**Observation quadcopter with a camera gimbal**

**Who needs it**
- Police, fire and security teams who must see a scene from above, by day and night.
- One person carries it, sets it up and flies it.

**Use**
- Colour zoom video and a thermal image, steady in the hover.
- View from straight down to 25° above level, 140° to either side; levelled through 35° of roll; slewing at 75°/s.
- Setting up and changing the battery take no tools.

**Targets**
- Take-off mass: 1.8 kg.
- Hover: 27 minutes (0.45 h) with a fifth of the charge left, at 165 W on average.
- Supply: 14.8 V nominal, for the chargers that users own.
- Full lift: 16 N at each rotor.
- Landing at 0.5 m/s on flat ground, 29 N at a ground contact; the camera must not touch.
- Ready to fly: at most 1,150 mm across the propeller tips and 260 mm high.
- Packed: fits a case 850 mm long inside.

**Environment**
- Outdoors, in light rain.

**Volume and cost**
- 100 a year.
- Works cost at most €6,000, cameras included.
- At most €10,000 for all product-specific tooling.

**Maker**
- A small aircraft firm with machining, sheet metal, polymer printing, composite lay-up, wiring and test benches. Its suppliers offer moulding, casting, forging, extrusion, rubber, springs, circuit boards and finishing.

# The design

**Landing, not flight, sizes the arms**

At 1.8 kg each rotor lifts 4.4 N in the hover and 16 N at full power. The motor stands 221 mm from the arm's hinge, so full thrust bends the root with 16 × 0.221 = 3.5 N·m. The foot stands 239 mm out, and a landing gives 29 × 0.239 = 6.9 N·m. Hinge, spar and frame are sized for the landing.

Hovering for 0.45 h at 165 W takes 74 Wh. Four 6.3 Ah cells in series hold 14.8 × 6.3 = 93 Wh, of which four fifths is 75 Wh.

**Large propellers that must still fit a case**

Ideal hover power is inversely proportional to propeller diameter. A 12 inch propeller would need 411/305 = 1.35 times the power of a 16.2 inch one, so I take the larger, as bought folding carbon blades. With motors about 620 mm apart on the diagonal, the tips span 1,032 mm and neighbouring discs clear each other by 27 mm.

That is too long for the case, so the arms fold. Folding them along the flanks fails: the hinges are 232 mm apart and the arms 221 mm long, so the front and rear arms would lie in each other's place. The front pair therefore swings forward and the rear pair back, through 60°. Folded length is 730 mm. The inner blades of neighbouring pods would then meet at the centre line, so the user fans all the blades outward.

**Arms without a mould**

A moulded carbon arm is light, but its moulds would eat into the tooling money. A printed nylon arm needs none, but is far too flexible. I split the jobs. A bought 12 × 12 × 1 carbon tube carries the load; at its inner end a landing gives 5.1 N·m, or 5,100 × 6 / 895 = 34 MPa. Two sintered PA12 shells only fair it. Milled 7075 ends are bonded into the tube, so the hinge pin and the screws of motor and leg sit in metal.

The root is a fork round a tongue of the cross beam. A ground 4 mm pin runs in bronze bushes. Over the 12 mm tongue the edge pressure is 6 × 6.9 / (0.004 × 0.012²) = 72 MPa. A sprung bolt with a cone of 8° a side wedges the open arm against its stop and takes up the play. Moving either of two buttons 3.2 mm frees it.

The leg is a 4 mm carbon rod splayed by 15°. The landing's side component bends it with 7.5 × 153 = 1,150 N·mm, or 183 MPa. Its socket stops against the bracket, and a sprung catch keeps it from folding.

The bracket also sets the camera's height. A landing may lower the camera by 11 mm, and if the gimbal goes limp, the camera's edge reaches 54 mm below the tilt axis. With a flange of 2.5 mm the axis would stand only 54 mm up, and the edge would strike. The flange is therefore 16.5 mm deep, with a window to save weight, and the axis stands at 68 mm. A longer rod would lift it too, but when folded it would meet the arm's cable. The foot stays 239 mm out, so the hinge's load doesn't grow.

**A frame that resists twist**

Landing on two diagonal feet twists the fuselage with about 7 N·m. An open channel of 1 mm aluminium, 48 mm wide, has a torsion constant of only 25 mm⁴, a few N·m/rad over its length. A 0.5 mm lid closes it to a box; I expect about 500 N·m/rad, to be tested. Both pieces are laser-cut and bent. Milled 7075 beams tie the ends and carry the arms.

The deck also spreads the speed controllers' heat. Hull, cover, cap, nose and tail are mainly fairings, so I chose thin sintered nylon. But the hull also carries the gimbal, and the cover the pack; their walls and inserts have still to be worked out for a landing. A mould for the hull alone would take much of the tooling sum; printing needs none, and allows baffles, bosses and flared channels in one piece.

**Steady pictures close to the ground**

Three hollow-shaft motors drive pan, roll and tilt directly. Reaching 90°/s in 0.1 s takes about 0.013 N·m on pan, the heaviest axis, from an estimated 0.8 × 10⁻³ kg·m² × 15.7 rad/s². The motors are rated at 0.06 N·m. Gearing would add backlash for torque that isn't needed. The tilt axis has its motor on one side and a 688 bearing on the other.

The gimbal, about 350 g, hangs on four rubber balls of 1 N/mm. It bounces at √(4,000/0.35)/2π = 17 Hz, well below the hovering rotors at over 40 turns a second. The dampers' carrier is sunk into the belly. Hung below it, the camera would sit at least 8.5 mm lower, and a limp one would have 5.5 mm of ground clearance, where a landing can take 11; sunk, it has 14 mm, and 23.6 mm when level.

**Rotor drive and supply**

At 380 rpm/V a motor gives 0.025 N·m/A, so the 14 A limit allows 0.35 N·m. Full thrust needs about 0.32 N·m and the hover 0.1, both estimates to be tested; the continuous rating is 0.2. The shaft turns in two 4 × 9 × 4 bearings. Four motors draw 56 A at most and the 12 V supply about 2 more, just under the pack's 60 A fuse; how long it carries 58 A when warm must be read from its curve.

The pack sits on top, clear of the gimbal. A rail under its floor slides into a channel in the cover, and a finger latch holds it. The aircraft's half of the connector floats, so cover and rail carry the pack, not the contacts.

**Cables and rain**

Each arm's three phase leads leave a plug in the hull, hang in a loop that lets the arm fold, and run through the spar. Gimbal cables pass through the hollow shafts, and stop pegs limit each axis before they tighten. The long seam has foam strips squeezed from 2 to 1.4 mm. The fuselage needs cooling air, so its ends are vented behind baffles and drained, and the boards are varnished.

**Made, bought and put together**

Nylon pieces are sintered, loaded fittings milled, pins and bushes turned, and foam seals laser-cut. Motors, blades, tubes, cells, cameras, radio and connectors are bought.

Deck and beams go together first, then the electronics, in the open. Hull, lid and cover close round them. Arms, built on the bench with balanced rotors, are pinned on; cap and pack follow. The gimbal comes last as a tested unit, and leaves by two screws and one plug. An arm comes off with its clip screw, plug and hinge pin; at the front, the cap must come off first, as its rim overlaps the pins' heads.

**Check against the brief**

The changes that wait for the buyer's answers aren't in the model that follows, and those answers hold up its release.

- Mass 1.8 kg: missed. The parts add up to about 2.09 kg, to be weighed; metal fittings and separate fairings are the price of doing without arm moulds. Moulded carbon arms would win back only part of the 0.29 kg, since the shells, tubes and milled ends of all four arms weigh about 0.3 kg together: will the buyer take the heavier aircraft?
- Hover 27 minutes at 165 W: missed. At that mass I expect about 200 W, so 75/200 h = 22.5 minutes. If the mass stays, 27 minutes need cells of over 200 × 0.45/(0.8 × 14.8) = 7.6 Ah, and so yet more weight: does the buyer want them, or 22.5 minutes?
- Supply 14.8 V: met. Charging from the users' own chargers: to be tested, through an adapter to the pack's contacts that comes with the aircraft and has yet to be designed.
- Lift 16 N a rotor: to be tested, as the estimated torque is less than a tenth under the limit. If it falls short, the motors need more current, and so the pack a larger fuse and connector.
- Span 1,150 mm: met, 1,032. Height 260 mm: met, 245. Case 850 mm: met, 730.
- Steady colour and thermal video: both cameras are fitted, but steadiness isn't shown. I expect the gimbal's crank to sway at 35 and 40 Hz, close to the hovering rotors' 45 turns a second; if the picture shakes in a hover test, the crank must be made stiff enough to sway well above that speed, as a little more stiffness would bring it closer.
- View: the travel is met, with 90° down, 30° up, 160° to either side and 40° of roll, but the picture isn't clear throughout. The legs' 4 mm rods cross it on four bearings, and the propellers can hide what lies more than about 15° above level. Moving them means a new layout: may the pilot turn the aircraft to see past them instead, with propellers still at the edges of a wide picture that looks up? Slewing at 75°/s: to be tested; the drives are rated at 90°/s.
- Landing with the camera clear: likely, but not shown. The legs may give 8 to 9 mm and the gimbal's dampers 2 more, 11 in all. At rest a level camera clears the ground by 23.6 mm, and one tilted by 30 to 45° by 17 to 19 mm. If the gimbal goes limp, it can tip up by 30° and roll by 20° as well, and its edge then reaches 54 mm below the tilt axis: 68 − 54 − 11 = 3 mm stay free. How far the legs give is to be tested; beyond 12 mm, the bracket's flange must be deeper.
- No tools for set-up and battery: met; arms, legs and pack have finger catches.
- Light rain: to be tested.
- Cost and tooling: not costed; before release, quotes for 100 a year must be set against the €6,000 and the €10,000. Printed shells, bent sheet and bought carbon serve them.

One more point is open: I expect the arms to bend at 63 to 76 Hz, which the rotors reach on the way to full speed. Hence balanced rotors and a notch filter that follows their speed. The filter only cleans the gyro's signal, so the arms' shake must be measured up to full speed; if it is too strong, the arms must be made stiff enough to bend well above 90 Hz, the beat of the hovering blades.

design.py (build123d, millimetres) builds the pieces and their assembly, and ends with product, the parts list, where each made piece names the folder of its shop programs. Its other words: bodies: what moves as one, the first standing still; joins: how the copies of a body hold; joints: a tree, each at 0 in the pose drawn; stops: copies that meet at the end of a range; springs: their two ends; cables: drawn only; order: each copy with the way it comes from, and how far; show: about six seconds of the product at work; bends: pressed aside as the other moves; yearly: how many are made in a year; spec: the ratings, loads, sizes and flows of such a product; drives: what moves each axis; tools: tool points with their payload; balances: it walks, flies, swims or balances. Part 1 of 4:

FILE: design.py
"""Folding observation quadcopter with a three-axis camera gimbal. x forward, y to the left, z up."""

import functools
import math

from build123d import *


CUT, KEEP = Mode.SUBTRACT, Mode.INTERSECT
SIDES = (1, -1)
WALL, HULL_WALL, ARM_WALL, PACK_WALL = 1.4, 1.2, 0.95, 1.05  # sintered shells
GAP = 0.2  # between shells
PILOT, CLEAR_M2, CLEAR_M25, CLEAR_M3 = 1.7, 2.4, 2.9, 3.4  # PILOT takes a 2.2 thread-forming screw
BOSS = 5.5

# Fuselage: heights count from the seam between hull and top cover
SEAM_HEIGHT = 187
END_X = 100  # centres of the round ends
HULL_HALF, HULL_Z, BILGE_Z, FLOOR_HALF = 27.5, -35, -9, 8
SPLIT_X, SPLIT_Z, SPLIT_FOOT = 105.5, -22, 87  # joint between the hull and its black ends
COVER_HALF, COVER_Z, COVER_TOP = 28.5, 0.8, 15.5
CAP_X, CAP_TOP, CAP_R = 58, 58, 16
CAP_LUG_X, CAP_SCREW_Y, CAP_SCREW_Z, CAP_SCREW_RISE = 78, 21, 22.5, 15  # the screws lean, so that the driver's handle clears the cover
NOSE_HALF, NOSE_SCREW_Y, NOSE_SEAT = 15.5, 7, 122.5
NOTCH_X = 95  # hull and cover give way to the hinge beams from here
TIE_X, TIE_Y, TIE_SEAT = 100.5, 21, 13.5  # long screws through cover, beam and hull
LUG_X, LUG_Y, LUG_Z = -33, 18, -13  # hull screws in the deck
CLIP_X, CLIP_Y, CLIP_CABLE_Z, CLIP_SCREW_Z, CLIP_FOOT = 86, 27.6, -11, -19, 2
CLIP_WAY = Vector(0.6, 0.8, -0.15).normalized()
DRAIN_X = -54
FUNNEL_SIZE, CLIP_BORE, PHASE_D = (8.2, 2.4), 4.4, 1.6  # the way of the three phase leads out of an arm's plug
LEAD_WAY_X, LEAD_WAY_SIZE, SEAL_SIZE, KERB_TOP, DAM_TOP, SCUPPER = 96.5, (12, 21), (14.6, 23.6, 2), 18.5, 21, (6, 1)  # against rain under the cap
VENT_Z, BAFFLE_X, BAFFLE_FOOT, WEIR_X, WEIR_TOP, BAFFLE_T = (-16, -19.5, -23), 116, -26, 111, -17, 1
ANTENNA_SIZE, ANTENNA_X, FIN_X, FIN_Z = (24, 9, 0.4), -70, 120.5, 33.5  # one along the belly, one across the cap
GASKET_LENGTH, GASKET_WIDTH, GASKET_T, GASKET_GAP, GASKET_Y = 188, 1.6, 2, 1.4, 26.7  # squeezed 30%

# Deck, lid and hinge beams
DECK_LENGTH, DECK_HALF, DECK_Z, DECK_T, DECK_FLANGE, DECK_R = 184, 24, -5.7, 1, 14.5, 1
DECK_SCREW_X, DECK_SCREW_Z, DECK_SCREW_D, DECK_WINDOW_R = (76, 88), 1.5, 3.2, 3
DECK_WINDOWS = [(0, 20, 20), (24.5, 8, 24), (-24.5, 8, 24)]  # x, length, width
LID_Z, LID_T, LID_R, LID_SKIRT, LID_SKIRT_X, LID_LIP = 10, 0.5, 1, 9.5, 52, 4.5
LID_VENT_X, LID_VENT_D = (-60, -20, 20, 60), 22
LID_SCREW_X, LID_SCREW_Z, LID_POST_X, LID_POST_Y, LID_POST_R, LID_THREAD = (-45, 0, 45), 4, 82, 19, 2.8, 6
CLINCH_HOLE, CLINCH_D, CLINCH_H, CLINCH_SHANK = 4.2, 6.3, 1.5, 0.9  # M2.5 clinch nut
BEAM_Z, BEAM_H, BEAM_LOW, BEAM_STEP = -3.5, 12, 10, -10
BEAM_FRONT, BEAM_BACK, PRONG_END, PRONG_T, PRONG_STEP, PRONG_H = 3, -4, -45, 4, -21, LID_Z - BEAM_Z
HINGE_X, HINGE_Y, HINGE_Z = 116, 26, BEAM_Z + BEAM_H / 2
TONGUE_R, STOP_R = 9.7, 10
BUSH_SEAT, BUSH_PRESS, BUSH_BORE, BUSH_LENGTH, BUSH_FLANGE_D, BUSH_FLANGE = 6, 0.03, 4.03, 5.8, 9, 0.4  # pressing closes the bore to 4.01
PIN_D, PIN_PLAY, PIN_HEAD_D, PIN_HEAD, PIN_TAIL = 4, 0.02, 7, 1.2, 2
CLIP_FLOAT, GROOVE_PLAY = 0.25, 0.05
E_CLIP, SMALL_E_CLIP = (3.2, 7, 0.6), (1.9, 4.5, 0.5)  # DIN 6799: groove, outside, thickness

# Arm: x from the hinge axis, z from the middle of the tongue
ARM_ANGLE, ARM_FOLD, ARM_LENGTH = 62, 60, 221
EAR_Z, FORK_Z, ROOT_LENGTH = 12.5, 6.5, 20
# x, height of bottom, crease and top, half width at bottom, crease and top
ARM_ROOT = (0, -EAR_Z, -2.8, EAR_Z, 8.1, 10, 8.5)
ARM_ROWS = [(ROOT_LENGTH - 1.5, *ARM_ROOT[1:]), (ROOT_LENGTH, -18.7, -2.8, EAR_Z, 5.5, 10, 8.5), (64, -6.4, 0, 14.1, 6, 9.6, 7.9), (186, 1.9, 6.4, 18.5, 6, 8.6, 6.9),
            (192, 2.2, 9, 19.3, 7, 10, 7.6), (197.5, 2.5, 15.5, 21.3, 10, 16.2, 13), (204, 2.8, 15.8, 22.4, 13, 19.5, 16)]
KEEL_HOLE_D, KEEL_HOLE_Z, KEEL_HOLE_SLOPE = 4.5, -15.2, 22
ROOT_T, ROOT_NOSE, ROOT_HEEL, ROOT_KEEL, ROOT_BEVEL = 14, -3.5, 13, -3.6, 1
ROOT_WINDOW_X, ROOT_WINDOW_Z, ROOT_WINDOW_W = (16.5, 43), 7.1, 4.8
ROOT_GROOVE_X, ROOT_GROOVE_W, ROOT_GROOVE_TOP = 49.5, 5, 4.8  # the cable's way into the spar
CRADLE_X, CRADLE_T, BOND = (38, 80, 125, 168), 2, 0.05
POD_Z, POD_CANT = 3, 2.5
POD_FOOT_R, POD_R, POD_CREASE, POD_H, POD_MOUTH_R = 23.5, 28, 13.5, 21, 23.3
MOTOR_Z, MOTOR_H, MOTOR_R, MOTOR_FOOT_R, MOTOR_PCD = 6, 21, 22.2, 16, 25  # four M3 on a 25 circle

# Spar and motor seat, in the pod's coordinates
SPAR_X, SPAR_Z, SPAR_SIDE, SPAR_WALL, SPIGOT_LENGTH = (-159, -43), 8.5, 12, 1, 15
SPIGOT_HALF = SPAR_SIDE / 2 - SPAR_WALL - BOND
SEAT_Z, SEAT_R, SEAT_BORE, SEAT_LOBE, SEAT_FLARE_X, SEAT_GROOVE = 2, 13, 17, 4.3, -29, 6
SEAT_STEPS = [(-MOTOR_R - 1, MOTOR_Z + 4), (-MOTOR_FOOT_R - 0.5, MOTOR_Z)]  # x and height: under the bell, under the motor's foot
MOTOR_SCREW_Z, MOTOR_SCREW_SEAT = 3, 6
FINGER_X, FINGER_Z, FINGER_T = (-27, -17), MOTOR_Z + 2, 1.4  # holds the phase leads down, under the bell

# Arm lock
BOLT_D, BOLT_PLAY, BOLT_TIP, BOLT_SHOULDER, BOLT_END, BOLT_TRAVEL = 7, 0.04, 7, 10.6, 30, 3.2
TOOTH_D, TOOTH_TAPER, NOTCH_END = 3.5, 8, 6.3
NOTCH_DRAW, NOTCH_RELIEF = 0.04, 0.24  # the flight notch: one flank stands in by the play of bolt and pin, and the other stands clear
BOLT_SPIGOT_D, BOLT_SPIGOT = 3.2, 2
BOLT_WAIST_D, BOLT_WAIST = 5, (16, 22.5)
BUTTON_X, BUTTON_D, BUTTON_BORE, BUTTON_FLANGE_D, BUTTON_Y, BUTTON_FLANGE = 26, 4.2, 2.6, 7.5, 10.9, 0.7
BUTTON_SLOT, BUTTON_SLOT_W = (BUTTON_X - 0.3, BUTTON_X + BOLT_TRAVEL - 0.3), BUTTON_D + 0.6  # leaves the cone 0.6 to follow wear
BOLT_BORE_END, SPRING_POCKET, DRILL_POINT = BOLT_END + BOLT_TRAVEL + 0.8, 5, 0.6
SPRING_D, SPRING_WIRE, SPRING_COILS, SPRING_FREE, SPRING_FITTED = 4.5, 0.5, 10, 19, 14

# Propeller
PROP_R, BLADE_PIVOT, BLADE_ROOT_D, BLADE_ROOT, BLADE_BORE, BLADE_EDGE = 205.5, 18, 12, 4, 5.1, 0.5
# radius, y and z of the leading edge, y and z of the trailing edge, thickness
BLADE_ROWS = [(20, 4.8, 0, -4.8, 0, 3.8), (25, 5.2, 0.1, -5.4, -0.1, 3.8), (32, 7, 0.8, -8.2, -1.9, 3.6), (40, 9.8, 1.8, -14, -5.1, 3.2),
              (50, 12.6, 2.6, -20.5, -8.4, 2.9), (63, 14, 2.8, -25, -10.2, 2.8), (80, 14, 2.2, -26, -10.6, 2.7), (100, 13, 1.3, -24.4, -10.1, 2.5),
              (122, 11.4, 0.1, -21.8, -9.2, 2.2), (144, 9.5, -1.2, -18.6, -8.3, 1.9), (164, 7.6, -2.5, -15.4, -7.4, 1.7), (180, 5.7, -3.6, -12.4, -6.8, 1.5),
              (192, 3.8, -4.5, -9.6, -6.3, 1.3), (200, 1.8, -5.1, -7, -5.9, 1.1), (PROP_R, -0.6, -5.5, -4.2, -5.7, 1)]
BLADE_CAMBER = 0.045
BLADE_FOLD = (-113, 141)
HUB_WIDTH, HUB_DISC, HUB_T, HUB_DROP, HUB_RELIEF = 12.4, 19, 3, 2, 12
PROP_PILOT, PROP_SCREWS = 4, 12  # the usual propeller face: a 4 pilot, two M3 12 apart
PILOT_PLAY, HUB_SCREW_D, HUB_SCREW_HEAD = 0.03, 3.2, 6.72
SLEEVE_D, SLEEVE_PLAY, SLEEVE_BORE, SLEEVE_H, PLATE_T = 5, 0.1, 3.2, 5.6, 2

# Leg
LEG_X, LEG_Z, LEG_SPLAY, LEG_FOLD = 194.6, -18.2, 15, 103.4
ROD_D, ROD_TOP, FOOT_D, FOOT_BORE = 4, -7.5, 9, 7
LEG_LENGTH = (SEAM_HEIGHT + HINGE_Z + LEG_Z - FOOT_D / 2) / math.cos(math.radians(LEG_SPLAY))
SOCKET_HALF, SOCKET_R, SOCKET_END, HORN_X = 6, 5, -19.5, 7.7  # from the leg's pin: x outward, z up the leg
KNUCKLE_AT, KNUCKLE_D, KNUCKLE_HALF = (10.5, -15.6), 7.6, 6.5
TONGUE_HALF, CHEEK_IN, CORE_X, CORE_TOP, SOCKET_BORE, LEG_PIN_PLAY = 3, 3.05, 3.4, -5.6, 4.1, 0.03
FLANGE_X, FLANGE_Z, LEG_SCREW_X = (-41.5, -11.5), -14.5, (-37.5, -15.5)  # the bracket's flange, in the pod's coordinates
LEG_WINDOW = [(-34, -11, 3), (-19, -11, 3), (-19, -0.5, 3), (-34, -0.5, 3)]  # lightens the flange between its screws
WAVE_D, WAVE_SEAT = 8, 0.5
LEG_PIN_HEAD, CATCH_PIN_HEAD, LEG_PIN_TAIL = (6, 0.8), (4, 0.6), 1.9  # diameter and height of the heads; how far the pins stand out for their E-clips

# Leg catch
BARB_X, BARB_Z, HOOK_X, HOOK_PLAY, HOOK_NECK, HOOK_R = 7.6, -2, 6.2, 0.15, (8.3, 10.3), 0.8
CATCH_AT, CATCH_PIN_D, CATCH_BORE, CATCH_SWING = (6.6, -9), 2.5, 2.55, 18
CATCH_SPRING_D, CATCH_SPRING_WIRE, CATCH_SPRING_COILS, CATCH_SPRING_FREE, CATCH_SPRING_FITTED, CATCH_POCKET = 3, 0.35, 8, 10.5, 8, 3.4

# Pack, in the fuselage's coordinates
PACK_HALF, PACK_Z, PACK_TOP, PACK_R, PACK_BACK, PACK_FRONT = 26, 15.8, 55, 14, -124.5, 74
PACK_FLOOR, PACK_SEAT = COVER_TOP + 1.5, COVER_TOP + 2.1
PACK_SCREWS = [(x, s * y) for x, y in ((-110, 13), (68, 19.5)) for s in SIDES]
RAIL_NECK, RAIL_HALF, RAIL_Z, RAIL_TOP, RAIL_END, RAIL_PLAY = 5, 8, 12.65, 13.9, 62, 0.35
RAIL_LEAD, RAIL_FLARE, RAIL_RISE = 8, 2, 0.45  # lead-in of rail and channel: length, sideways, upward
CELL_FRONT, CELL_SIZE, FOAM_SIZE = 52, (157, 42, 7.4), (130, 22, 8)  # the stack can swell 3.2, a tenth, before it meets the shell
TAB_Y, TAB_SIZE, CARRIER_T, CARRIER_RIB = 10, (2.4, 12, 0.2), 1.2, 4
TAB_Z = [PACK_FLOOR + (k + 0.5) * CELL_SIZE[2] for k in range(4)]
PACK_BOARD_X, PACK_BOARD_SIZE, PACK_BOARD_R = 60.4, (40, 33, 1.6), 1
PACK_BOARD_Z = PACK_FLOOR + PACK_BOARD_SIZE[1] / 2
CELL_LEADS, STRIP_SLOT = [(-TAB_Y, TAB_Z[3]), (-TAB_Y, TAB_Z[0])], (8, 1)  # y and z where the stack's plus and minus strips pass the pack board
CELL_TAPS, CELL_SENSOR = [(y, 47.5) for y in (16, 13, 10)], [(y, 47.5) for y in (4, 6.5)]
PLUG_Z, PLUG_HALF, PLUG_H, PLUG_LENGTH, SOCKET_LENGTH, PLUG_EAR = 22, 8, 10, 10, 12, 1.6
POLE_Y, POLE_Z, SIGNAL_Y, SIGNAL_Z, SIGNAL_HOLE = 3.6, 4, (-3.81, -1.27, 1.27, 3.81), 8.3, 0.9  # the connector's contacts
PLUG_X, SOCKET_X, PLUG_SCREW_Y = PACK_FRONT - 5, PACK_FRONT + 8.1, 12.2  # their screws
BUFFER_SIZE, BUFFER_GAP, SOCKET_FLANGE = (26, 20, 5), 3.2, 1  # squeezed 36% with the connector home, 24% on the latch
KEY_AT, KEY_SIZE, KEY_RECESS, KEY_LANDS = (36, 30), (18, 12, 0.7), 0.2, [(y, 47.5) for y in (-6, -3.5, -1, 1.5)]  # the power key on the left flank
LATCH_X, LATCH_TIP, LATCH_SEAT, LATCH_TRAVEL = -118, 10.3, 27, 3
LATCH_HEEL, OVERTRAVEL = 0.5, 0.6  # the latch's lead-in to its pocket; how far the pack can push the floating socket on, so that the latch drops

# Avionics
FLIGHT_SIZE, FLIGHT_R, FLIGHT_HOLE, STACK = (38, 38, 1.6), 3, 4.3, 30.5  # the 30.5 stack pattern
STANDOFF_H, GROMMET_LIP = 4, 1.5
POWER_X, POWER_Z, POWER_SIZE, POWER_R = 70, -25.5, (64, 42, 1.6), (18, 2)  # radii of the front and the rear corners
INLET_X, INLET_SIZE, INLET_H, INLET_PLUG_H = LEAD_WAY_X - POWER_X, (8.2, 15.7), 13, 9  # the XT60 pair of the pack's leads
OUTLET_X, OUTLET_Y, OUTLET_PITCH = (2, -21.4), 10.8, 5  # where the leads of the speed controllers meet the power board
LEAD_HOLE, ARM_LEAD_HOLE = 3, 1.5  # for 12 and 18 AWG
ESC_X, ESC_Y, ESC_SIZE, ESC_R, ESC_HOLES, ESC_INLET = 64.5, 11, (53, 20, 1.2), 1, [(13.5, -6.7), (-23, 6.7)], (-9.4, 7.2)
HEAT_PAD_X, HEAT_PAD_SIZE = 3, (16, 14, 2)
ESC_Z = DECK_Z - HEAT_PAD_SIZE[2] - ESC_SIZE[2]
ARM_PLUG_SIZE, ARM_PLUG_Y, PLUG_CUPS_Y, ARM_PLUG_PITCH = (9.6, 4.6), 19, 25, 3  # width and height, mating face, end of the solder cups, contacts
ARM_PLUG_Z = ESC_Z - ARM_PLUG_SIZE[1] / 2
MODULE_X, MODULE_SIZE, MODULE_SCREWS = 52, (44, 28, 9), 32
GNSS_X, GNSS_Z, GNSS_SCREW_Y = 94, 48.5, 16
COMPASS_X, COMPASS_Z, COMPASS_SIZE, COMPASS_SCREWS = 102.5, -27.5, (15, 18, 1.6), [(-3.5, 6), (-3.5, -6)]  # in the tail, the farthest place from the pack's current

# Gimbal
PAN_X, PAN_HEIGHT = 5, 145
TILT_X, TILT_HEIGHT = 15, 68
PAN_RANGE, ROLL_RANGE, TILT_RANGE = (-160, 160), (-40, 40), (-30, 90)
DAMPERS, DAMPER_D, DAMPER_H, DAMPER_NECK, DAMPER_BORE, DAMPER_LIP_D = (48, 40), 11, 10, 6, 4, 8.5  # DAMPER_H: between the plates, under the gimbal's weight
PLATE, TRAVEL = 1.5, 2  # both plates at the dampers; the gimbal's way up and down to its stops
BAY_X, BAY_HALF, LOBE_R, EAR_HALF, EAR_T, CARRIER_SCREW_X = (-41.5, 32.5), 19, 6.8, 11, 2.6, (-49, 46)  # from the pan axis
PAYLOAD_X, PAYLOAD_SIZE, PAYLOAD_PLUG_H = -36.5, (5.5, 14, 6), 5  # the gimbal's one connector
BULGE_R, BASE_SIZE, MOUNT_H, BASE_DEPTH = 9.5, (65, 57), 4, 13
DRIVE_D, DRIVE_H, DRIVE_BORE, DRIVE_PCD, DRIVE_WALL = 35, 15, 6.5, 19, 2  # four M2 on a 19 circle
DRIVE_POCKET = DRIVE_D + 1.4
LEAD_SLOT = (11, 3)  # radius and width of the way for a motor's lead through its cup
PAN_FACE = -5  # the pan rotor's face, below the seam of the base
GIMBAL_BOARD_Z, GIMBAL_BOARD_SIZE, GIMBAL_BOARD_R, GIMBAL_BOARD_HOLES, GIMBAL_BOARD_BORE = 21.5, (58, 31, 1.6), 2, (24, 18), 7
ROLL_Z, ROLL_BACK, CRANK_T, ROLL_R, ROLL_SEAT = TILT_HEIGHT - PAN_HEIGHT, -74, 15, 26.5, -64.5
CRANK_ROWS = [(0, ROLL_R), (8, 25.7), (17, 23), (26, 19.3), (33, 17.5)]  # height above the roll axis, half width
KNEE_R, KNEE_ANGLE, NECK_LENGTH, NECK_BLEND = 10, 58, 46, 5
CRANK_WALL, CRANK_RIB, DUCT_HALF, POWDER_HOLE, POWDER_WAYS = 2.6, 1.2, 4, 5, [(-34, -16), (-58, -31)]
YOKE_IN, YOKE_OUT, YOKE_BACK, YOKE_FRONT, YOKE_LOW, YOKE_R = 29.5, 42, -65, -53.6, -16, 26
RUNNING_GAP = 0.8  # between links that turn on one another
YOKE_FACE = PAN_X + ROLL_SEAT + DRIVE_H - TILT_X
HUB_CAP_D, HUB_CAP_T, HUB_CAP_OPENING = 26, 1, 23.6
PEG_D, PAN_PEG, ROLL_PEG, TILT_PEG = 4, (21, 26), 22.3, 20  # stop pegs and their radii
CAMERA_CORNERS = [(-40, -45.5, 20), (36.5, -41.5, 16), (40, 45, 16), (-40, 45, 20)]  # x, z, radius
CAMERA_BAND, CAMERA_HALF, CAMERA_EDGE = 14, 28, 13
CAMERA_SCREWS, CAMERA_SEAT = [(-31.5, -36), (30.4, -35.5), (32, 37.8), (-31.5, 36.5)], 16
DAY_Z, DAY_WINDOW_X, THERMAL_Z, THERMAL_WINDOW_X, WINDOW_D, WINDOW_T = 16, 37, -14, 35.6, 22, 1
BRACKET_Y, BRACKET_T, BRACKET_SCREWS = 10.5, 1, [(0, 38), (0, -36)]
BRACKET_CABLE, BRACKET_CABLE_D = (-0.5, 0.5), 10
DAY_SCREWS, THERMAL_SCREWS = [(-16, 22), (14, 22)], [(3, -8), (3, -20)]
IMU_AT, IMU_SIZE, IMU_R, IMU_HOLES = (-21, 2, -21), (22, 18, 1), 1.5, 16
IMU_WEB_T, IMU_WEB_Y = 2, (-10, 0)
TRUNNION_D, TRUNNION_BORE, TRUNNION_FLANGE_D, TRUNNION_FLANGE, TRUNNION_COLLAR = 7.97, 4.8, 24, 3, 10  # slides into its 688 bearing on retaining compound
BEARING_Y, BEARING_BORE, BEARING_D, BEARING_W = 21, 8, 16, 5  # bearing 688

POD = Pos(ARM_LENGTH, 0, POD_Z) * Rot(0, -POD_CANT, 0)
CORNERS = [(1, -1), (1, 1), (-1, 1), (-1, -1)]  # front right, front left, rear left, rear right
CONTROLLERS = [Pos(a * ESC_X, b * ESC_Y, ESC_Z) * Rot(0, 0, 90 - 90 * a) for a, b in CORNERS]
CONTROLLER_POSTS = [tuple((at * Pos(*hole)).position)[:2] for at in CONTROLLERS for hole in ESC_HOLES]
POWER_HOLES = [(x - POWER_X, y) for x, y in CONTROLLER_POSTS if x > 0]  # the power board hangs on the posts of the front speed controllers
LEG = Pos(LEG_X, 0, LEG_Z) * Rot(0, -LEG_SPLAY, 0)
CAP_SCREWS = [Pos(CAP_LUG_X, s * CAP_SCREW_Y, CAP_SCREW_Z) * Rot(0, CAP_SCREW_RISE - 90, 0) for s in SIDES]


def polar(radius, angle):
    return radius * math.cos(math.radians(angle)), radius * math.sin(math.radians(angle))


def seen_from(place, x, z):
    """The x and z that a point of a place has outside it."""
    point = (place * Pos(x, 0, z)).position
    return point.X, point.Z


def corners(length, width):
    return [(a * length / 2, b * width / 2) for a in SIDES for b in SIDES]


DRIVE_HOLES = [polar(DRIVE_PCD / 2, 45 + 90 * k) for k in range(4)]
MOTOR_HOLES = [polar(MOTOR_PCD / 2, 45 + 90 * k) for k in range(4)]
LEG_IN_POD = POD.inverse() * LEG
DAMPER_PLACES = [(PAN_X + x, y) for x, y in corners(*DAMPERS)]
CARRIER_Z = MOUNT_H + DAMPER_H  # above the seam of the gimbal's base
PAN_Z = PAN_HEIGHT - SEAM_HEIGHT
CARRIER_SCREWS = [(PAN_X + x, 0) for x in CARRIER_SCREW_X]


# Features that the pieces share


def block(xs, ys, zs, mode=Mode.ADD):
    with Locations((min(xs), min(ys), min(zs))):
        Box(abs(xs[1] - xs[0]), abs(ys[1] - ys[0]), abs(zs[1] - zs[0]), align=Align.MIN, mode=mode)


def rod(d, start, end, mode=Mode.ADD):
    way = Vector(end) - Vector(start)
    with Locations(Plane(start, z_dir=way)):
        Cylinder(d / 2, way.length, align=(Align.CENTER, Align.CENTER, Align.MIN), mode=mode)


def posts(d, places, z0, z1, mode=Mode.ADD):
    with Locations(*[(x, y, (z0 + z1) / 2) for x, y in places]):
        Cylinder(d / 2, abs(z1 - z0), mode=mode)


def pins(d, places, y0, y1, mode=Mode.ADD):
    for x, z in places:
        rod(d, (x, y0, z), (x, y1, z), mode)


def figure(points, plane=Plane.XY):
    """A polygon; a third number rounds that corner."""
    with BuildSketch(plane) as sketch:
        Polygon(*[p[:2] for p in points], align=None)
        for x, y, radius in (p for p in points if len(p) > 2 and p[2]):
            fillet(sketch.vertices().sort_by_distance((x, y, 0))[0], radius)
    return sketch.sketch


def turn(profile, mode=Mode.ADD, at=Location()):
    """Revolves an outline of radii and heights about the z axis of a place."""
    frame = Plane(at)
    revolve(figure(profile, Plane(frame.origin, frame.x_dir, -frame.y_dir)), Axis(frame.origin, frame.z_dir), mode=mode)


def ring(outside, bore, height):
    with BuildPart() as part:
        posts(outside, [(0, 0)], 0, height)
        posts(bore, [(0, 0)], 0, height, CUT)
    return part.part


def across(y):
    """The x-z plane at y; it faces -y."""
    return Plane.XZ.offset(-y)


# Fuselage


def tub(inset, top):
    """The hull's body with both round ends."""
    half, floor = HULL_HALF - inset, HULL_Z + inset
    with BuildPart() as part:
        with BuildSketch(Plane.YZ.offset(END_X)) as section:
            with Locations((FLOOR_HALF, BILGE_Z)):
                Ellipse(half - FLOOR_HALF, BILGE_Z - floor)
            Polygon((FLOOR_HALF, floor), (half, floor), (half, BILGE_Z), (FLOOR_HALF, BILGE_Z), align=None, mode=KEEP)
            Polygon((0, floor), (FLOOR_HALF, floor), (FLOOR_HALF, BILGE_Z), (half, BILGE_Z), (half, top), (0, top), align=None)
        extrude(section.sketch, 2 * END_X, dir=(-1, 0, 0))
        revolve(section.sketch, Axis((END_X, 0, 0), (0, 0, -1)), 180)
        add(part.part.rotate(Axis.Z, 180))
    return part.part


def end_zone(gap):
    """All that lies beyond the slanted joint at the hull's front."""
    run = SPLIT_X - SPLIT_FOOT
    low = 2 * HULL_Z - SPLIT_Z
    with BuildPart() as part:
        extrude(figure([(SPLIT_FOOT - run + gap, low), (140, low), (140, 30), (SPLIT_X + gap, 30), (SPLIT_X + gap, SPLIT_Z)], Plane.XZ), 40, both=True)
    return part.part


def clip_outline(x, y):
    return figure([(x - 2.9, -23, 2.8), (x + 2.9, -23, 2.8), (x + 5.2, -14, 6), (x + 5.2, -6, 1.5), (x - 5.2, -6, 1.5), (x - 5.2, -14, 6)], across(y))


def clip_line(a, b, run):
    """A point of the cable's way through the clip at the corner a, b."""
    point = Vector(CLIP_X - 0.8, CLIP_Y + 2, CLIP_CABLE_Z) + CLIP_WAY * run
    return Vector(a * point.X, b * point.Y, point.Z)


def ear_span(k, gap=0.0):
    """From the rear (0) or the front (1) edge of the gimbal's bay to beyond the carrier's screw."""
    return PAN_X + BAY_X[k], PAN_X + CARRIER_SCREW_X[k] + math.copysign(5.5 + gap, BAY_X[k])


def carrier_outline(gap):
    """The carrier's plate, or with a gap the bay that it closes, about the pan axis."""
    with BuildSketch() as sketch:
        with Locations((sum(BAY_X) / 2, 0)):
            RectangleRounded(BAY_X[1] - BAY_X[0] - 0.6 + 2 * gap, 2 * (BAY_HALF - 0.3 + gap), 2 + gap)
        with Locations(*corners(*DAMPERS)):
            Circle(LOBE_R + gap)
    return sketch.sketch


def hull_room():
    """The hull's inside, with its lugs and bosses"""
    with BuildPart() as part:
        add(tub(HULL_WALL, 5))
        for k in (0, 1):
            block(ear_span(k, 1.5), (-EAR_HALF - 1.5, EAR_HALF + 1.5), (HULL_Z, HULL_Z + EAR_T + HULL_WALL), CUT)
        posts(8, CARRIER_SCREWS, HULL_Z, HULL_Z + EAR_T + 4.6, CUT)
        for s in SIDES:
            block((LUG_X - 3.8, LUG_X + 3.8), (s * (LUG_Y - 3.8), s * HULL_HALF), (LUG_Z, DECK_Z), CUT)
            for a in SIDES:
                block((a * (TIE_X - 4), a * (SPLIT_X + 1)), (s * (TIE_Y - 4), s * HULL_HALF), (LUG_Z, BEAM_Z), CUT)
                rod(BOSS, (a * CLIP_X, s * 21.3, CLIP_SCREW_Z), (a * CLIP_X, s * HULL_HALF, CLIP_SCREW_Z), CUT)
    return part.part


def make_hull():
    foot = HULL_Z - 0.5
    with BuildPart() as web:
        block((PAN_X - DAMPERS[0] / 2, PAN_X + DAMPERS[0] / 2), (-25, 25), (foot, -21))
        rod(40, (PAN_X, -30, -8.5), (PAN_X, 30, -8.5), CUT)
    with BuildPart() as part:
        add(tub(0, 0))
        add(web.part)
        for x, y in DAMPER_PLACES:
            turn([(0, foot), (BULGE_R, foot), (BULGE_R, -28, 30), (6.9, -7), (0, -7)], at=Pos(x, y))
        for a in SIDES:
            for s in SIDES:
                extrude(clip_outline(a * CLIP_X, s * CLIP_Y), 5, dir=(0, -s, 0))
        add(hull_room(), mode=CUT)
        add([end_zone(0), end_zone(0).rotate(Axis.Z, 180)], mode=CUT)
        # The gimbal's bay: its board passes the opening, the dampers stand in the bulges, and the carrier's ears lie flush in the belly
        seat = PAN_Z + CARRIER_Z + PLATE
        extrude(Pos(PAN_X, 0, foot) * carrier_outline(0.3), seat - foot, dir=(0, 0, 1), mode=CUT)
        posts(DAMPER_LIP_D + 1.5, DAMPER_PLACES, seat, seat + 9, CUT)
        turn([(0, foot), (21.6, foot), (21.6, -31.4), (BAY_HALF - 0.2, -28.6), (0, -28.6)], CUT, Pos(PAN_X, 0))
        for k in (0, 1):
            block(ear_span(k, 0.3), (-EAR_HALF - 0.3, EAR_HALF + 0.3), (foot, HULL_Z + EAR_T), CUT)
        posts(4, CARRIER_SCREWS, HULL_Z, HULL_Z + EAR_T + 4, CUT)
        posts(CLEAR_M3, CARRIER_SCREWS, HULL_Z, BILGE_Z, CUT)
        posts(4, [(DRAIN_X, 0)], HULL_Z, HULL_Z + 2, CUT)
        for places, top in ((corners(2 * TIE_X, 2 * TIE_Y), BEAM_Z), ([(LUG_X, s * LUG_Y) for s in SIDES], DECK_Z)):
            posts(3.5, places, top - 5, top, CUT)
            posts(CLEAR_M25, places, LUG_Z, top, CUT)
        for a in SIDES:
            block((a * NOTCH_X, a * 110), (-30, 30), (BEAM_Z, 1), CUT)
            for s in SIDES:
                with BuildSketch(across(s * CLIP_Y)):
                    with Locations((a * CLIP_X, ARM_PLUG_Z)):
                        RectangleRounded(ARM_PLUG_SIZE[0] + 0.6, ARM_PLUG_SIZE[1] + 0.6, 2)
                extrude(amount=3, both=True, mode=CUT)
                rod(PILOT, (a * CLIP_X, s * 21, CLIP_SCREW_Z), (a * CLIP_X, s * CLIP_Y, CLIP_SCREW_Z), CUT)
    return part.part


def make_cable_clip(hand=1):
    """Bears on the rim of an arm's plug, and gathers its three leads in a funnel. The origin is on the hull's face, above the screw."""
    origin = Vector(hand * CLIP_X, CLIP_Y, 0)
    throat, mouth = (clip_line(hand, 1, run) - origin for run in (2.6, 8))
    with BuildPart() as part:
        extrude(clip_outline(0, 0), 5, dir=(0, 1, 0))
        fillet(part.faces().sort_by(Axis.Y)[-1].edges(), 1)
        block((-6, 6), (CLIP_FOOT, 6), (-24, CLIP_SCREW_Z + 3), CUT)
        with BuildSketch(across(0)):
            with Locations((0, ARM_PLUG_Z)):
                RectangleRounded(*FUNNEL_SIZE, 1)
        with BuildSketch(across(throat.Y)):
            with Locations((throat.X, throat.Z)):
                RectangleRounded(CLIP_BORE + 1, CLIP_BORE - 0.4, 1.9)
        loft(mode=CUT)
        rod(CLIP_BORE, clip_line(hand, 1, 0) - origin, mouth, CUT)
        rod(CLEAR_M2, (0, 0, CLIP_SCREW_Z), (0, CLIP_FOOT, CLIP_SCREW_Z), CUT)
    return part.part


def make_mirrored_cable_clip():
    return make_cable_clip(-1)


def rail_section(play, top, x, flare=0):
    """The rail or its channel; a flare of 1 widens it to its mouth, one of -1 tapers it to its nose."""
    neck, half, low, high = RAIL_NECK + play + flare * RAIL_FLARE, RAIL_HALF + play + flare * RAIL_FLARE, RAIL_Z - play, RAIL_TOP + play + flare * RAIL_RISE
    side = [(half, low), (half, high), (neck, high), (neck, top)]
    return figure(side + [(-y, z) for y, z in reversed(side)], Plane.YZ.offset(x))


def chin(inset):
    with BuildPart() as part:
        extrude(figure([(SPLIT_FOOT, -34.6 + inset), (119.5 - inset, -40.6 + inset), (126 - inset, -13.5), (SPLIT_FOOT, -13.5)], Plane.XZ), 13 - inset, both=True)
        fillet(part.edges().filter_by(lambda e: e.center().X > 100 and e.center().Z < -14), 3.5 - inset)
    return part.part


def hull_end(with_chin):
    """The black end of the fuselage. Its neck rises between the arms' forks and covers the hinge beam."""
    shoulder, roof, seat = HINGE_Z - EAR_Z - PIN_TAIL - 0.3, BEAM_Z + BEAM_H + GAP, HINGE_X + BEAM_FRONT
    with BuildPart() as room:
        add(tub(HULL_WALL, roof))
        if with_chin:
            add(chin(HULL_WALL))
        for s in SIDES:
            block((80, 130), (s * (NOSE_HALF - WALL), s * 30), (shoulder - WALL, 20), CUT)
        block((seat, 130), (-20, 20), (BEAM_Z - 1, 20), CUT)
        # Behind the vents the air goes under a baffle and over a weir, and leaves its rain between them
        block((BAFFLE_X, BAFFLE_X + BAFFLE_T), (-30, 30), (BAFFLE_FOOT, BEAM_Z - GAP), CUT)
        block((WEIR_X, WEIR_X + BAFFLE_T), (-30, 30), (-45, WEIR_TOP), CUT)
    with BuildPart() as part:
        add(tub(0, COVER_TOP))
        if with_chin:
            add(chin(0))
        add(end_zone(GAP), mode=KEEP)
        add(room.part, mode=CUT)
        for s in SIDES:
            block((100, 130), (s * NOSE_HALF, s * 30), (shoulder, 20), CUT)
            rod(CLEAR_M25, (seat - 1, s * NOSE_SCREW_Y, DECK_SCREW_Z), (130, s * NOSE_SCREW_Y, DECK_SCREW_Z), CUT)
            rod(5.2, (NOSE_SEAT, s * NOSE_SCREW_Y, DECK_SCREW_Z), (130, s * NOSE_SCREW_Y, DECK_SCREW_Z), CUT)
        extrude(figure([(100, -20), (126, -20), (126, -15.6), (seat, -11), (seat, 11), (126, 15.6), (126, 20), (100, 20)], Plane.XY.offset(BEAM_Z - GAP)), BEAM_H + 2 * GAP, dir=(0, 0, 1), mode=CUT)
        # Cooling air comes in at the nose and leaves at the tail; each end has a drain
        with BuildSketch(Plane.YZ.offset(BAFFLE_X + 2 * BAFFLE_T)):
            with Locations(*[(0, z) for z in VENT_Z]):
                SlotOverall(14, 1.8)
        extrude(amount=20, mode=CUT)
        posts(3, [((WEIR_X + BAFFLE_T + BAFFLE_X) / 2, 0)], -45, BAFFLE_FOOT, CUT)
        block((seat, seat + 5), (-3, 3), (BEAM_Z - 2, roof), CUT)
    return part.part


def make_nose():
    with BuildPart() as part:
        add(hull_end(True))
        # Lightening pocket under the cap, and a drain for the chin behind the weir
        block((SPLIT_X + 2, 122.5), (-13, 13), (BEAM_Z + BEAM_H + 1.4, COVER_TOP), CUT)
        posts(3, [(WEIR_X - 2, 0)], -45, BAFFLE_FOOT, CUT)
    return part.part


def make_tail():
    half, screws = RAIL_HALF + RAIL_PLAY, [(COMPASS_X + x, y) for x, y in COMPASS_SCREWS]
    side = [(100, half), (112, half), (128, half + RAIL_FLARE + 0.5)]
    with BuildPart() as part:
        add(hull_end(False))
        # The pack's rail is laid in an open, flared channel, and its latch drops into the pocket
        extrude(figure([(x, -y) for x, y in side] + side[::-1], Plane.XY.offset(RAIL_Z - RAIL_PLAY)), 5, dir=(0, 0, 1), mode=CUT)
        block((-LATCH_X - 4, -LATCH_X + 3.3), (-4.8, 4.8), (LATCH_TIP - 0.7, COVER_TOP), CUT)
        # Bosses for the compass
        posts(BOSS, screws, HULL_Z + HULL_WALL / 2, COMPASS_Z)
        posts(PILOT, screws, COMPASS_Z - 5.7, COMPASS_Z, CUT)
    return part.part


DAM_X = CAP_LUG_X + 9.3


def make_top_cover():
    ties, beam_top = corners(2 * TIE_X, 2 * TIE_Y), BEAM_Z + BEAM_LOW
    inner = COVER_HALF - HULL_WALL
    screws, pad, back = [(SOCKET_X, s * PLUG_SCREW_Y) for s in SIDES], PLUG_Z - GROMMET_LIP, PACK_FRONT + SOCKET_LENGTH + 0.1
    with BuildPart() as part:
        with BuildSketch(Plane.XY.offset(COVER_Z)):
            SlotCenterToCenter(2 * END_X, 2 * COVER_HALF)
        extrude(amount=COVER_TOP - COVER_Z)
        fillet(part.faces().sort_by(Axis.Z)[-1].edges(), 1.2)
        block((-SPLIT_X, SPLIT_X), (-30, 30), (0, 20), KEEP)
        block((WALL - SPLIT_X, SPLIT_X - WALL), (-inner, inner), (GASKET_GAP + WALL, COVER_TOP - WALL), CUT)
        block((-SPLIT_X, SPLIT_X), (-26.2, 26.2), (0, GASKET_GAP + WALL), CUT)
        block((-SPLIT_X, SPLIT_X), (-HULL_HALF - GAP, HULL_HALF + GAP), (0, GASKET_GAP), CUT)
        # Posts on the beams, the flared channel for the pack's rail, the socket's posts and backstop, and the cap's lugs
        posts(7.6, ties, beam_top, COVER_TOP)
        block((-SPLIT_X, RAIL_END + OVERTRAVEL + WALL), (-RAIL_HALF - 1.7, RAIL_HALF + 1.7), (RAIL_Z - RAIL_PLAY - WALL, COVER_TOP))
        block((-SPLIT_X, RAIL_LEAD - SPLIT_X), (-RAIL_HALF - RAIL_FLARE - 1.7, RAIL_HALF + RAIL_FLARE + 1.7), (RAIL_Z - RAIL_PLAY - WALL, COVER_TOP))
        loft([rail_section(RAIL_PLAY, COVER_TOP + 1, x, flare) for x, flare in ((-SPLIT_X, 1), (RAIL_LEAD - SPLIT_X, 0), (RAIL_END + OVERTRAVEL, 0))], ruled=True, mode=CUT)
        posts(6.4, screws, COVER_TOP, pad)
        posts(PILOT, screws, pad - 5.5, pad, CUT)
        block((back + OVERTRAVEL, back + 2.5), (-PLUG_HALF, PLUG_HALF), (COVER_TOP, PLUG_Z + 2))
        seat = [(CAP_LUG_X + (z - CAP_SCREW_Z) * math.tan(math.radians(CAP_SCREW_RISE)), z) for z in (CAP_SCREW_Z + 3, COVER_TOP)]
        for s in SIDES:
            extrude(figure([*seat, (CAP_LUG_X + 2, COVER_TOP), (CAP_LUG_X + 2, CAP_SCREW_Z + 3)], across(s * CAP_SCREW_Y)), 3.5, both=True)
            block((s * NOTCH_X, s * 110), (-30, 30), (0, beam_top), CUT)
            block((s * 104, s * 110), (-14, 14), (0, BEAM_Z + BEAM_H), CUT)
        with Locations(*CAP_SCREWS):
            posts(CLEAR_M2, [(0, 0)], -3, 0.1, CUT)
        posts(CLEAR_M25, ties, beam_top, COVER_TOP, CUT)
        posts(5.2, ties, TIE_SEAT, COVER_TOP, CUT)
        # Rain that runs in under the cap meets a dam and leaves by the cap's scuppers; behind the dam, the leads go down inside a kerb
        block((DAM_X, DAM_X + HULL_WALL), (-inner + 0.1, inner - 0.1), (COVER_TOP, DAM_TOP))
        with Locations((LEAD_WAY_X, 0, COVER_TOP)):
            add(slab((SEAL_SIZE[0] + 0.4 + 2 * HULL_WALL, SEAL_SIZE[1] + 0.4 + 2 * HULL_WALL, KERB_TOP - COVER_TOP), 3 + HULL_WALL))
            add(slab((SEAL_SIZE[0] + 0.4, SEAL_SIZE[1] + 0.4, KERB_TOP - COVER_TOP), 3), mode=CUT)
        with Locations((LEAD_WAY_X, 0, COVER_TOP - WALL)):
            add(slab((*LEAD_WAY_SIZE, WALL), 2), mode=CUT)
    return part.part


def dome(half, radius, centre, end, z0, z1):
    """A body with a round end about centre, a square one at end, and a rounded top."""
    way = math.copysign(1, end - centre)
    section = figure([(0, z0), (half, z0), (half, z1, radius), (0, z1)], Plane.YZ.offset(centre))
    with BuildPart() as part:
        extrude(section, abs(end - centre), dir=(way, 0, 0))
        mirror(about=Plane.XZ)
        revolve(section, Axis((centre, 0, 0), (0, 0, way)), 180)
    return part.part


def make_cap():
    with BuildPart() as room:
        add(dome(COVER_HALF - HULL_WALL, CAP_R - HULL_WALL, END_X, 40, COVER_TOP - 1, CAP_TOP - HULL_WALL))
        # Floor over the arms' forks, the antenna's fin, bosses for the cap's screws and for the receiver
        block((SPLIT_X + 0.5, 130), (-30, 30), (0, COVER_TOP + HULL_WALL), CUT)
        block((FIN_X, FIN_X + 1), (-30, 30), (FIN_Z - 5.5, FIN_Z + 5.5), CUT)
        for s in SIDES:
            block((CAP_LUG_X + 2, CAP_LUG_X + 9), (s * (CAP_SCREW_Y - 3), s * 30), (CAP_SCREW_Z - 5, CAP_SCREW_Z + 2.5), CUT)
        posts(BOSS, [(GNSS_X, s * GNSS_SCREW_Y) for s in SIDES], GNSS_Z + 1.6, CAP_TOP, CUT)
    with BuildPart() as part:
        add(dome(COVER_HALF, CAP_R, END_X, CAP_X - 8, COVER_TOP, CAP_TOP))
        add(room.part, mode=CUT)
        extrude(figure([(40, COVER_TOP), (CAP_X - 8, COVER_TOP), (CAP_X, 28, 4), (CAP_X, 60), (40, 60)], Plane.XZ), 30, both=True, mode=CUT)
        posts(PILOT, [(GNSS_X, s * GNSS_SCREW_Y) for s in SIDES], GNSS_Z, GNSS_Z + 7.3, CUT)
        block((DAM_X - SCUPPER[0], DAM_X), (-30, 30), (COVER_TOP, COVER_TOP + SCUPPER[1]), CUT)  # scuppers
        with Locations(*CAP_SCREWS):
            posts(PILOT, [(0, 0)], -10, 0, CUT)
    return part.part


def make_gasket():
    """Closed-cell EPDM. It keeps rain out of the long seam; the hull is vented and drained, not sealed, and its boards are varnished"""
    with BuildPart() as part:
        block((-GASKET_LENGTH / 2, GASKET_LENGTH / 2), (-GASKET_WIDTH / 2, GASKET_WIDTH / 2), (0, GASKET_T))
    return part.part


SEAL_HOLES = [(0, POLE_Y, 3.5), (0, -POLE_Y, 3.5), (3, -8, 1.7), (3, 8, 1.7), (3, 0, 1.5)]  # the pack's leads and its bus, the receiver's cable, the antenna's


def make_lead_seal():
    """Closed-cell foam in the cover's kerb. It is slit from its edge to each hole, and goes round the leads"""
    with BuildPart() as part:
        add(slab(SEAL_SIZE, 3))
        for x, y, d in SEAL_HOLES:
            posts(d, [(x, y)], 0, SEAL_SIZE[2], CUT)
            block((x, SEAL_SIZE[0]), (y - 0.25, y + 0.25), (0, SEAL_SIZE[2]), CUT)
    return part.part


DECK_HOLES = ([(x, y, 4.2) for x, y in corners(STACK, STACK)] + [(LUG_X, s * LUG_Y, CLEAR_M25) for s in SIDES]
              + [(a * MODULE_X + s * MODULE_SCREWS / 2, 0, CLEAR_M25) for a in SIDES for s in SIDES] + [(x, y, 4.2) for x, y in CONTROLLER_POSTS])

def make_deck():
    inner, bend = DECK_HALF - DECK_T, DECK_R + DECK_T
    side = [(DECK_HALF, 0, bend), (DECK_HALF, DECK_FLANGE), (inner, DECK_FLANGE), (inner, DECK_T, DECK_R)]
    with BuildPart() as part:
        extrude(figure(side + [(-p[0], *p[1:]) for p in reversed(side)], Plane.YZ), DECK_LENGTH / 2, both=True)
        with BuildSketch():
            for x, length, width in DECK_WINDOWS:
                with Locations((x, 0)):
                    RectangleRounded(length, width, DECK_WINDOW_R)
            for x, y, d in DECK_HOLES:
                with Locations((x, y)):
                    Circle(d / 2)
        extrude(amount=DECK_T, mode=CUT)
        for x in (s * x for x in DECK_SCREW_X for s in SIDES):
            rod(DECK_SCREW_D, (x, -DECK_HALF, DECK_SCREW_Z - DECK_Z), (x, DECK_HALF, DECK_SCREW_Z - DECK_Z), CUT)
        pins(CLINCH_HOLE, [(x, LID_SCREW_Z - DECK_Z) for x in LID_SCREW_X], -DECK_HALF, DECK_HALF, CUT)
    return part.part


LID_POSTS = corners(2 * LID_POST_X, 2 * LID_POST_Y)


def make_lid():
    """Closes the deck to a box, which carries the twist between the front and the rear arms with 500 N m/rad. Its ends are screwed down on the beams' prongs.
    The vents cool the modules, and set the frame's twisting mode at about 35 Hz: above the attitude loop, and below the hovering rotors"""
    outer = DECK_HALF + LID_T
    side = [(outer, LID_T, LID_R + LID_T), (outer, -LID_SKIRT), (DECK_HALF, -LID_SKIRT), (DECK_HALF, 0, LID_R)]
    with BuildPart() as part:
        extrude(figure(side + [(-p[0], *p[1:]) for p in reversed(side)], Plane.YZ), DECK_LENGTH / 2, both=True)
        for a in SIDES:
            block((a * LID_SKIRT_X, a * DECK_LENGTH), (-outer, outer), (-LID_SKIRT, -LID_LIP), CUT)
        posts(LID_VENT_D, [(x, 0) for x in LID_VENT_X], 0, LID_T, CUT)
        posts(CLEAR_M25, LID_POSTS, 0, LID_T, CUT)
        pins(CLEAR_M25, [(x, LID_SCREW_Z - LID_Z) for x in LID_SCREW_X], -outer, outer, CUT)
    return part.part


def tooth_half(radius):
    return TOOTH_D / 2 + (radius - BOLT_TIP) * math.tan(math.radians(TOOTH_TAPER))


def on_tongue(angle, along, aside):
    x, y = polar(along, angle)
    dx, dy = polar(aside, angle + 90)
    return x + dx, HINGE_Y + y + dy


def beam_outline():
    """Each tongue has two flat stop faces and two wedge notches: for flight and for transport. In the flight notch the cone bears on one flank only, and wedges the arm against its stop."""
    folded, prong = ARM_ANGLE - ARM_FOLD, DECK_HALF - DECK_T
    with BuildSketch() as sketch:
        add(figure([(BEAM_FRONT, 0), (BEAM_FRONT, 16.2, 3.2), on_tongue(folded, STOP_R, -10.1) + (1,), on_tongue(folded, STOP_R, 0), (0, HINGE_Y),
                    on_tongue(ARM_ANGLE, STOP_R, 0), on_tongue(ARM_ANGLE, STOP_R, 9.5) + (1,), on_tongue(ARM_ANGLE, -0.5, 9.5) + (3.2,), (-12, 31.5, 3), (-20, 31.5, 4.5),
                    (-20, prong, 2.6), (PRONG_END, prong, 1), (PRONG_END, prong - PRONG_T, 1), (-21, prong - PRONG_T, 3.2), (-18.5, 17, 3), (BEAM_BACK, 17, 6), (BEAM_BACK, 0)]))
        with Locations((0, HINGE_Y)):
            Circle(TONGUE_R)
        x, inner = LID_POST_X - HINGE_X, prong - PRONG_T
        add(figure([(x - 9, inner + 1), (x - 9, inner), (x - 5, inner, 3.2), (x - 2.2, LID_POST_Y - LID_POST_R, 2.5), (x + 2.2, LID_POST_Y - LID_POST_R, 2.5), (x + 5, inner, 3.2), (x + 9, inner), (x + 9, inner + 1)]))
        for angle, draw, relief in ((folded, 0, 0), (ARM_ANGLE, NOTCH_DRAW, NOTCH_RELIEF)):
            aside, wider = (relief + draw) / 2, (relief - draw) / 2
            half = tooth_half(NOTCH_END) + wider
            add(figure([on_tongue(angle, r, aside + s * (tooth_half(r) + wider)) for r, s in ((NOTCH_END, -1), (11, -1), (11, 1), (NOTCH_END, 1))]), mode=CUT)
            with Locations(on_tongue(angle, NOTCH_END + half * math.tan(math.radians(TOOTH_TAPER)), aside)):
                Circle(half / math.cos(math.radians(TOOTH_TAPER)), mode=CUT)
        mirror(about=Plane.XZ)
    return sketch.sketch


def make_hinge_beam():
    z = DECK_SCREW_Z - BEAM_Z
    with BuildPart() as part:
        extrude(beam_outline(), PRONG_H, dir=(0, 0, 1))
        block((PRONG_STEP, 20), (-45, 45), (BEAM_H, PRONG_H), CUT)
        block((PRONG_STEP, BEAM_STEP), (-45, 45), (BEAM_LOW, BEAM_H), CUT)
        for d, depth in ((2.5, LID_THREAD), (2.05, LID_THREAD + 1.5)):
            posts(d, [(LID_POST_X - HINGE_X, s * LID_POST_Y) for s in SIDES], PRONG_H - depth, PRONG_H, CUT)
        posts(BUSH_SEAT, [(0, s * HINGE_Y) for s in SIDES], 0, BEAM_H, CUT)
        posts(CLEAR_M25, [(TIE_X - HINGE_X, s * TIE_Y) for s in SIDES], 0, BEAM_H, CUT)
        for s in SIDES:
            rod(2.5, (BEAM_BACK - 1, s * NOSE_SCREW_Y, z), (BEAM_FRONT, s * NOSE_SCREW_Y, z), CUT)
        for x in DECK_SCREW_X:
            rod(3, (x - HINGE_X, -DECK_HALF, z), (x - HINGE_X, DECK_HALF, z), CUT)
    return part.part


def make_hinge_bush():
    """Bronze: a landing presses its edge with 72 MPa"""
    r, bore = (BUSH_SEAT + BUSH_PRESS) / 2, BUSH_BORE / 2
    with BuildPart() as part:
        turn([(bore, -BUSH_LENGTH), (r - 0.3, -BUSH_LENGTH), (r, 0.3 - BUSH_LENGTH), (r, 0), (BUSH_FLANGE_D / 2, 0), (BUSH_FLANGE_D / 2, BUSH_FLANGE), (bore, BUSH_FLANGE)])
    return part.part


def grooved_pin(d, head, grip, tail, clip):
    """A headed pin with a groove for an E-clip. Its head stands on z = 0, and the work that it holds is grip thick."""
    r, groove, seat, end = d / 2, clip[0] / 2, -grip - CLIP_FLOAT, -grip - tail
    low = seat - clip[2] - GROOVE_PLAY
    with BuildPart() as part:
        turn([(0, end), (r - 0.3, end), (r, end + 0.3), (r, low), (groove, low), (groove, seat), (r, seat), (r, 0), (head[0] / 2, 0), (head[0] / 2, head[1]), (0, head[1])])
    return part.part


HINGE_GRIP = 2 * EAR_Z - PIN_HEAD


def make_hinge_pin():
    """A slip fit in the fork, kept by its head and an E-clip. A drop of removable retaining compound in the upper ear makes it turn in the bushes."""
    return grooved_pin(PIN_D - PIN_PLAY, (PIN_HEAD_D, PIN_HEAD), HINGE_GRIP, PIN_TAIL, E_CLIP)


# Arm


def arm_section(row, inset=0.0, half=False):
    x, bottom, crease, top, low, wide, high = row
    side = [(low - 0.75 * inset, bottom + inset, 1.6 - 0.6 * inset), (wide - inset, crease, 2 - 0.6 * inset), (high - 0.9 * inset, top - inset, 2.6 - inset)]
    other = [(0, top - inset), (0, bottom + inset)] if half else [(-y, z, r) for y, z, r in reversed(side)]
    return figure(side + other, Plane.YZ.offset(x))


@functools.cache
def arm_body(inset):
    """From the round end at the hinge to the motor's pod."""
    fork, keel, *rest = ARM_ROWS
    rows = [(fork[0] + inset, *fork[1:]), (keel[0] + inset, keel[1] + 0.3 * inset, *keel[2:]), *rest[:2], *[(x + 0.45 * inset, *flare) for x, *flare in rest[2:]]]
    mouth = [(POD_R - 1.5 - inset, POD_H - inset), (POD_MOUTH_R + 0.2, POD_H - inset), (POD_MOUTH_R, POD_H), (POD_MOUTH_R - 0.1, POD_H + 1), (0, POD_H + 1)]
    with BuildPart() as part:
        revolve(arm_section(ARM_ROOT, inset, half=True), Axis.Z, 180)
        loft([arm_section(row, inset) for row in [ARM_ROOT, *rows]], ruled=True)
        if inset:
            turn([(0, inset), (POD_FOOT_R - 0.75 * inset, inset), (POD_R - 0.1 - inset, POD_CREASE), *mouth], at=POD)
        else:
            turn([(0, 0), (POD_FOOT_R, 0, 1), (POD_R, POD_CREASE, 1.5), (POD_R - 1.8, POD_H, 1.5), (0, POD_H)], at=POD)
    return part.part


def below_seam(s):
    """All under the edge of the upper (1) or the lower (-1) shell: the fork's cheek, then the crease of arm and pod."""
    crease = [(row[0], row[2]) for row in ARM_ROWS[1:-1]]
    tip = (POD * Pos(2 * POD_R, 0, POD_CREASE)).position
    line = [(-40, s * FORK_Z), (STOP_R + 0.4, s * FORK_Z), (STOP_R + 0.9, ARM_ROOT[2]), *crease, (tip.X, tip.Z)]
    with BuildPart() as part:
        extrude(figure([*line, (tip.X, -50), (-40, -50)], Plane.XZ), 60, both=True)
    return part.part


@functools.cache
def shell_room():
    """The hollow, less the webs that close the fork and the cradles on root and spar"""
    side = SPAR_SIDE / 2 + BOND
    with BuildPart() as cradles:
        for x in (STOP_R + 1.4, *CRADLE_X):
            block((x - CRADLE_T / 2, x + CRADLE_T / 2), (-12, 12), (-20, 20))
        block((0, ROOT_GROOVE_X), (-ROOT_T / 2 - BOND, ROOT_T / 2 + BOND), (-20, 20), CUT)
        with Locations(POD):
            block(SPAR_X, (-side, side), (SPAR_Z - side, SPAR_Z + side), CUT)
    return arm_body(ARM_WALL) - cradles.part


def make_upper_shell():
    half, (back, tip) = SEAT_GROOVE / 2 - GAP, FINGER_X
    # A finger roofs the seat's groove under the motor's bell, and keeps the phase leads flat in it
    with BuildPart() as finger:
        outline = [(back, POD_H), (back, FINGER_Z + 1.5), (back + 1.5, FINGER_Z), (tip, FINGER_Z), (tip, FINGER_Z + FINGER_T), (back + 2.4, FINGER_Z + FINGER_T, 0.8), (back + 2.4, POD_H)]
        extrude(POD * figure(outline, Plane.XZ), half, both=True)
        add(arm_body(ARM_WALL / 2), mode=KEEP)
    with BuildPart() as part:
        add(arm_body(0))
        add([shell_room(), below_seam(1)], mode=CUT)
        add(finger.part)
        posts(PIN_HEAD_D + 0.4, [(0, 0)], FORK_Z, EAR_Z, CUT)
        left, right = BUTTON_X - BUTTON_D / 2 - 0.7, BUTTON_X + BOLT_TRAVEL + BUTTON_D / 2 + 0.4
        extrude(figure([(left - 0.4, -4), (left, 2.5, 2), (right, 2.5, 2), (right + 0.4, -4)], Plane.XZ), 12, both=True, mode=CUT)
    return part.part


def make_lower_shell():
    """The fairing's lower half. Motor and leg are screwed to the seat through its openings, and put no load on it"""
    run, rise = polar(5, KEEL_HOLE_SLOPE)
    with BuildPart() as pegs:
        for angle in (0, 100, -100):
            turn([(0, 0), (1.9, 0), (0.9, POD_CREASE + 1.5), (0, POD_CREASE + 1.5)], at=POD * Pos(*polar(POD_R - 1.5 - ARM_WALL, angle)))
        add(arm_body(ARM_WALL), mode=KEEP)
    with BuildPart() as part:
        add(arm_body(0))
        add(shell_room(), mode=CUT)
        add(below_seam(-1), mode=KEEP)
        add(pegs.part)
        posts(PIN_D + 2 * GAP, [(0, 0)], -EAR_Z, 0, CUT)
        rod(KEEL_HOLE_D, (ROOT_LENGTH - run, 0, KEEL_HOLE_Z - rise), (ROOT_LENGTH + run, 0, KEEL_HOLE_Z + rise), CUT)
        # Pads under the seat, openings for the motor's screws and the leg's bracket, and vents that also drain the pod
        with Locations(POD):
            posts(2 * SEAT_LOBE, MOTOR_HOLES, ARM_WALL / 2, SEAT_Z - BOND)
            posts(MOTOR_SCREW_SEAT + 2 * GAP, MOTOR_HOLES, -1, SEAT_Z, CUT)
            block((FLANGE_X[0] - GAP, FLANGE_X[1] + GAP), (-SPIGOT_HALF - GAP, SPIGOT_HALF + GAP), (-1, SEAT_Z + 1), CUT)
            posts(6, [polar(17, 90 * k) for k in (-1, 0, 1)], -1, SEAT_Z, CUT)
    return part.part


def make_spar():
    """Carries motor and leg. On the frame the arms bend at 63 to 76 Hz and at about 130 and 140 Hz: between and above the hovering rotor's 45 turns and 90 blades a second.
    A rotor reaches them at twice its hovering thrust, so it is balanced, and the flight board notches its gyro at each rotor's speed"""
    with BuildPart() as part:
        with BuildSketch(Plane.YZ):
            RectangleRounded(SPAR_SIDE, SPAR_SIDE, SPAR_WALL)
            Rectangle(SPAR_SIDE - 2 * SPAR_WALL, SPAR_SIDE - 2 * SPAR_WALL, mode=CUT)
        extrude(amount=SPAR_X[1] - SPAR_X[0])
    return part.part


def on_spigot(along, up):
    """A point of the root's spigot, from the middle of the spar's mouth."""
    return seen_from(POD, SPAR_X[0] + along, SPAR_Z + up)


def root_outline():
    """Fork, neck and spigot from the side. The neck is as deep as the fairing lets it be, and the fork's inside corners are relieved for the cutter."""
    ear, relief, lead = EAR_Z - PIN_HEAD, 1.6, 0.6
    fork = [(STOP_R, FORK_Z), (ROOT_NOSE, FORK_Z, 0.5), (ROOT_NOSE, ear, 1.5)]
    spigot = [(-0.5, SPIGOT_HALF), (SPIGOT_LENGTH - lead, SPIGOT_HALF), (SPIGOT_LENGTH, SPIGOT_HALF - lead)]
    top = [(57, ear, 6), *[on_spigot(x, z) for x, z in spigot]]
    keel = [*[on_spigot(x, -z) for x, z in reversed(spigot)], (57, ROOT_KEEL, 3), (46, ROOT_KEEL, 10), (ROOT_HEEL + 5, -7, 6), (ROOT_HEEL, -ear, 1)]
    with BuildSketch() as sketch:
        add(figure(fork + top + keel + [(p[0], -p[1], *p[2:]) for p in reversed(fork)]))
        with Locations(*[(STOP_R - 1.1, s * (FORK_Z - 1.1)) for s in SIDES]):
            Circle(relief, mode=CUT)
    return sketch.sketch
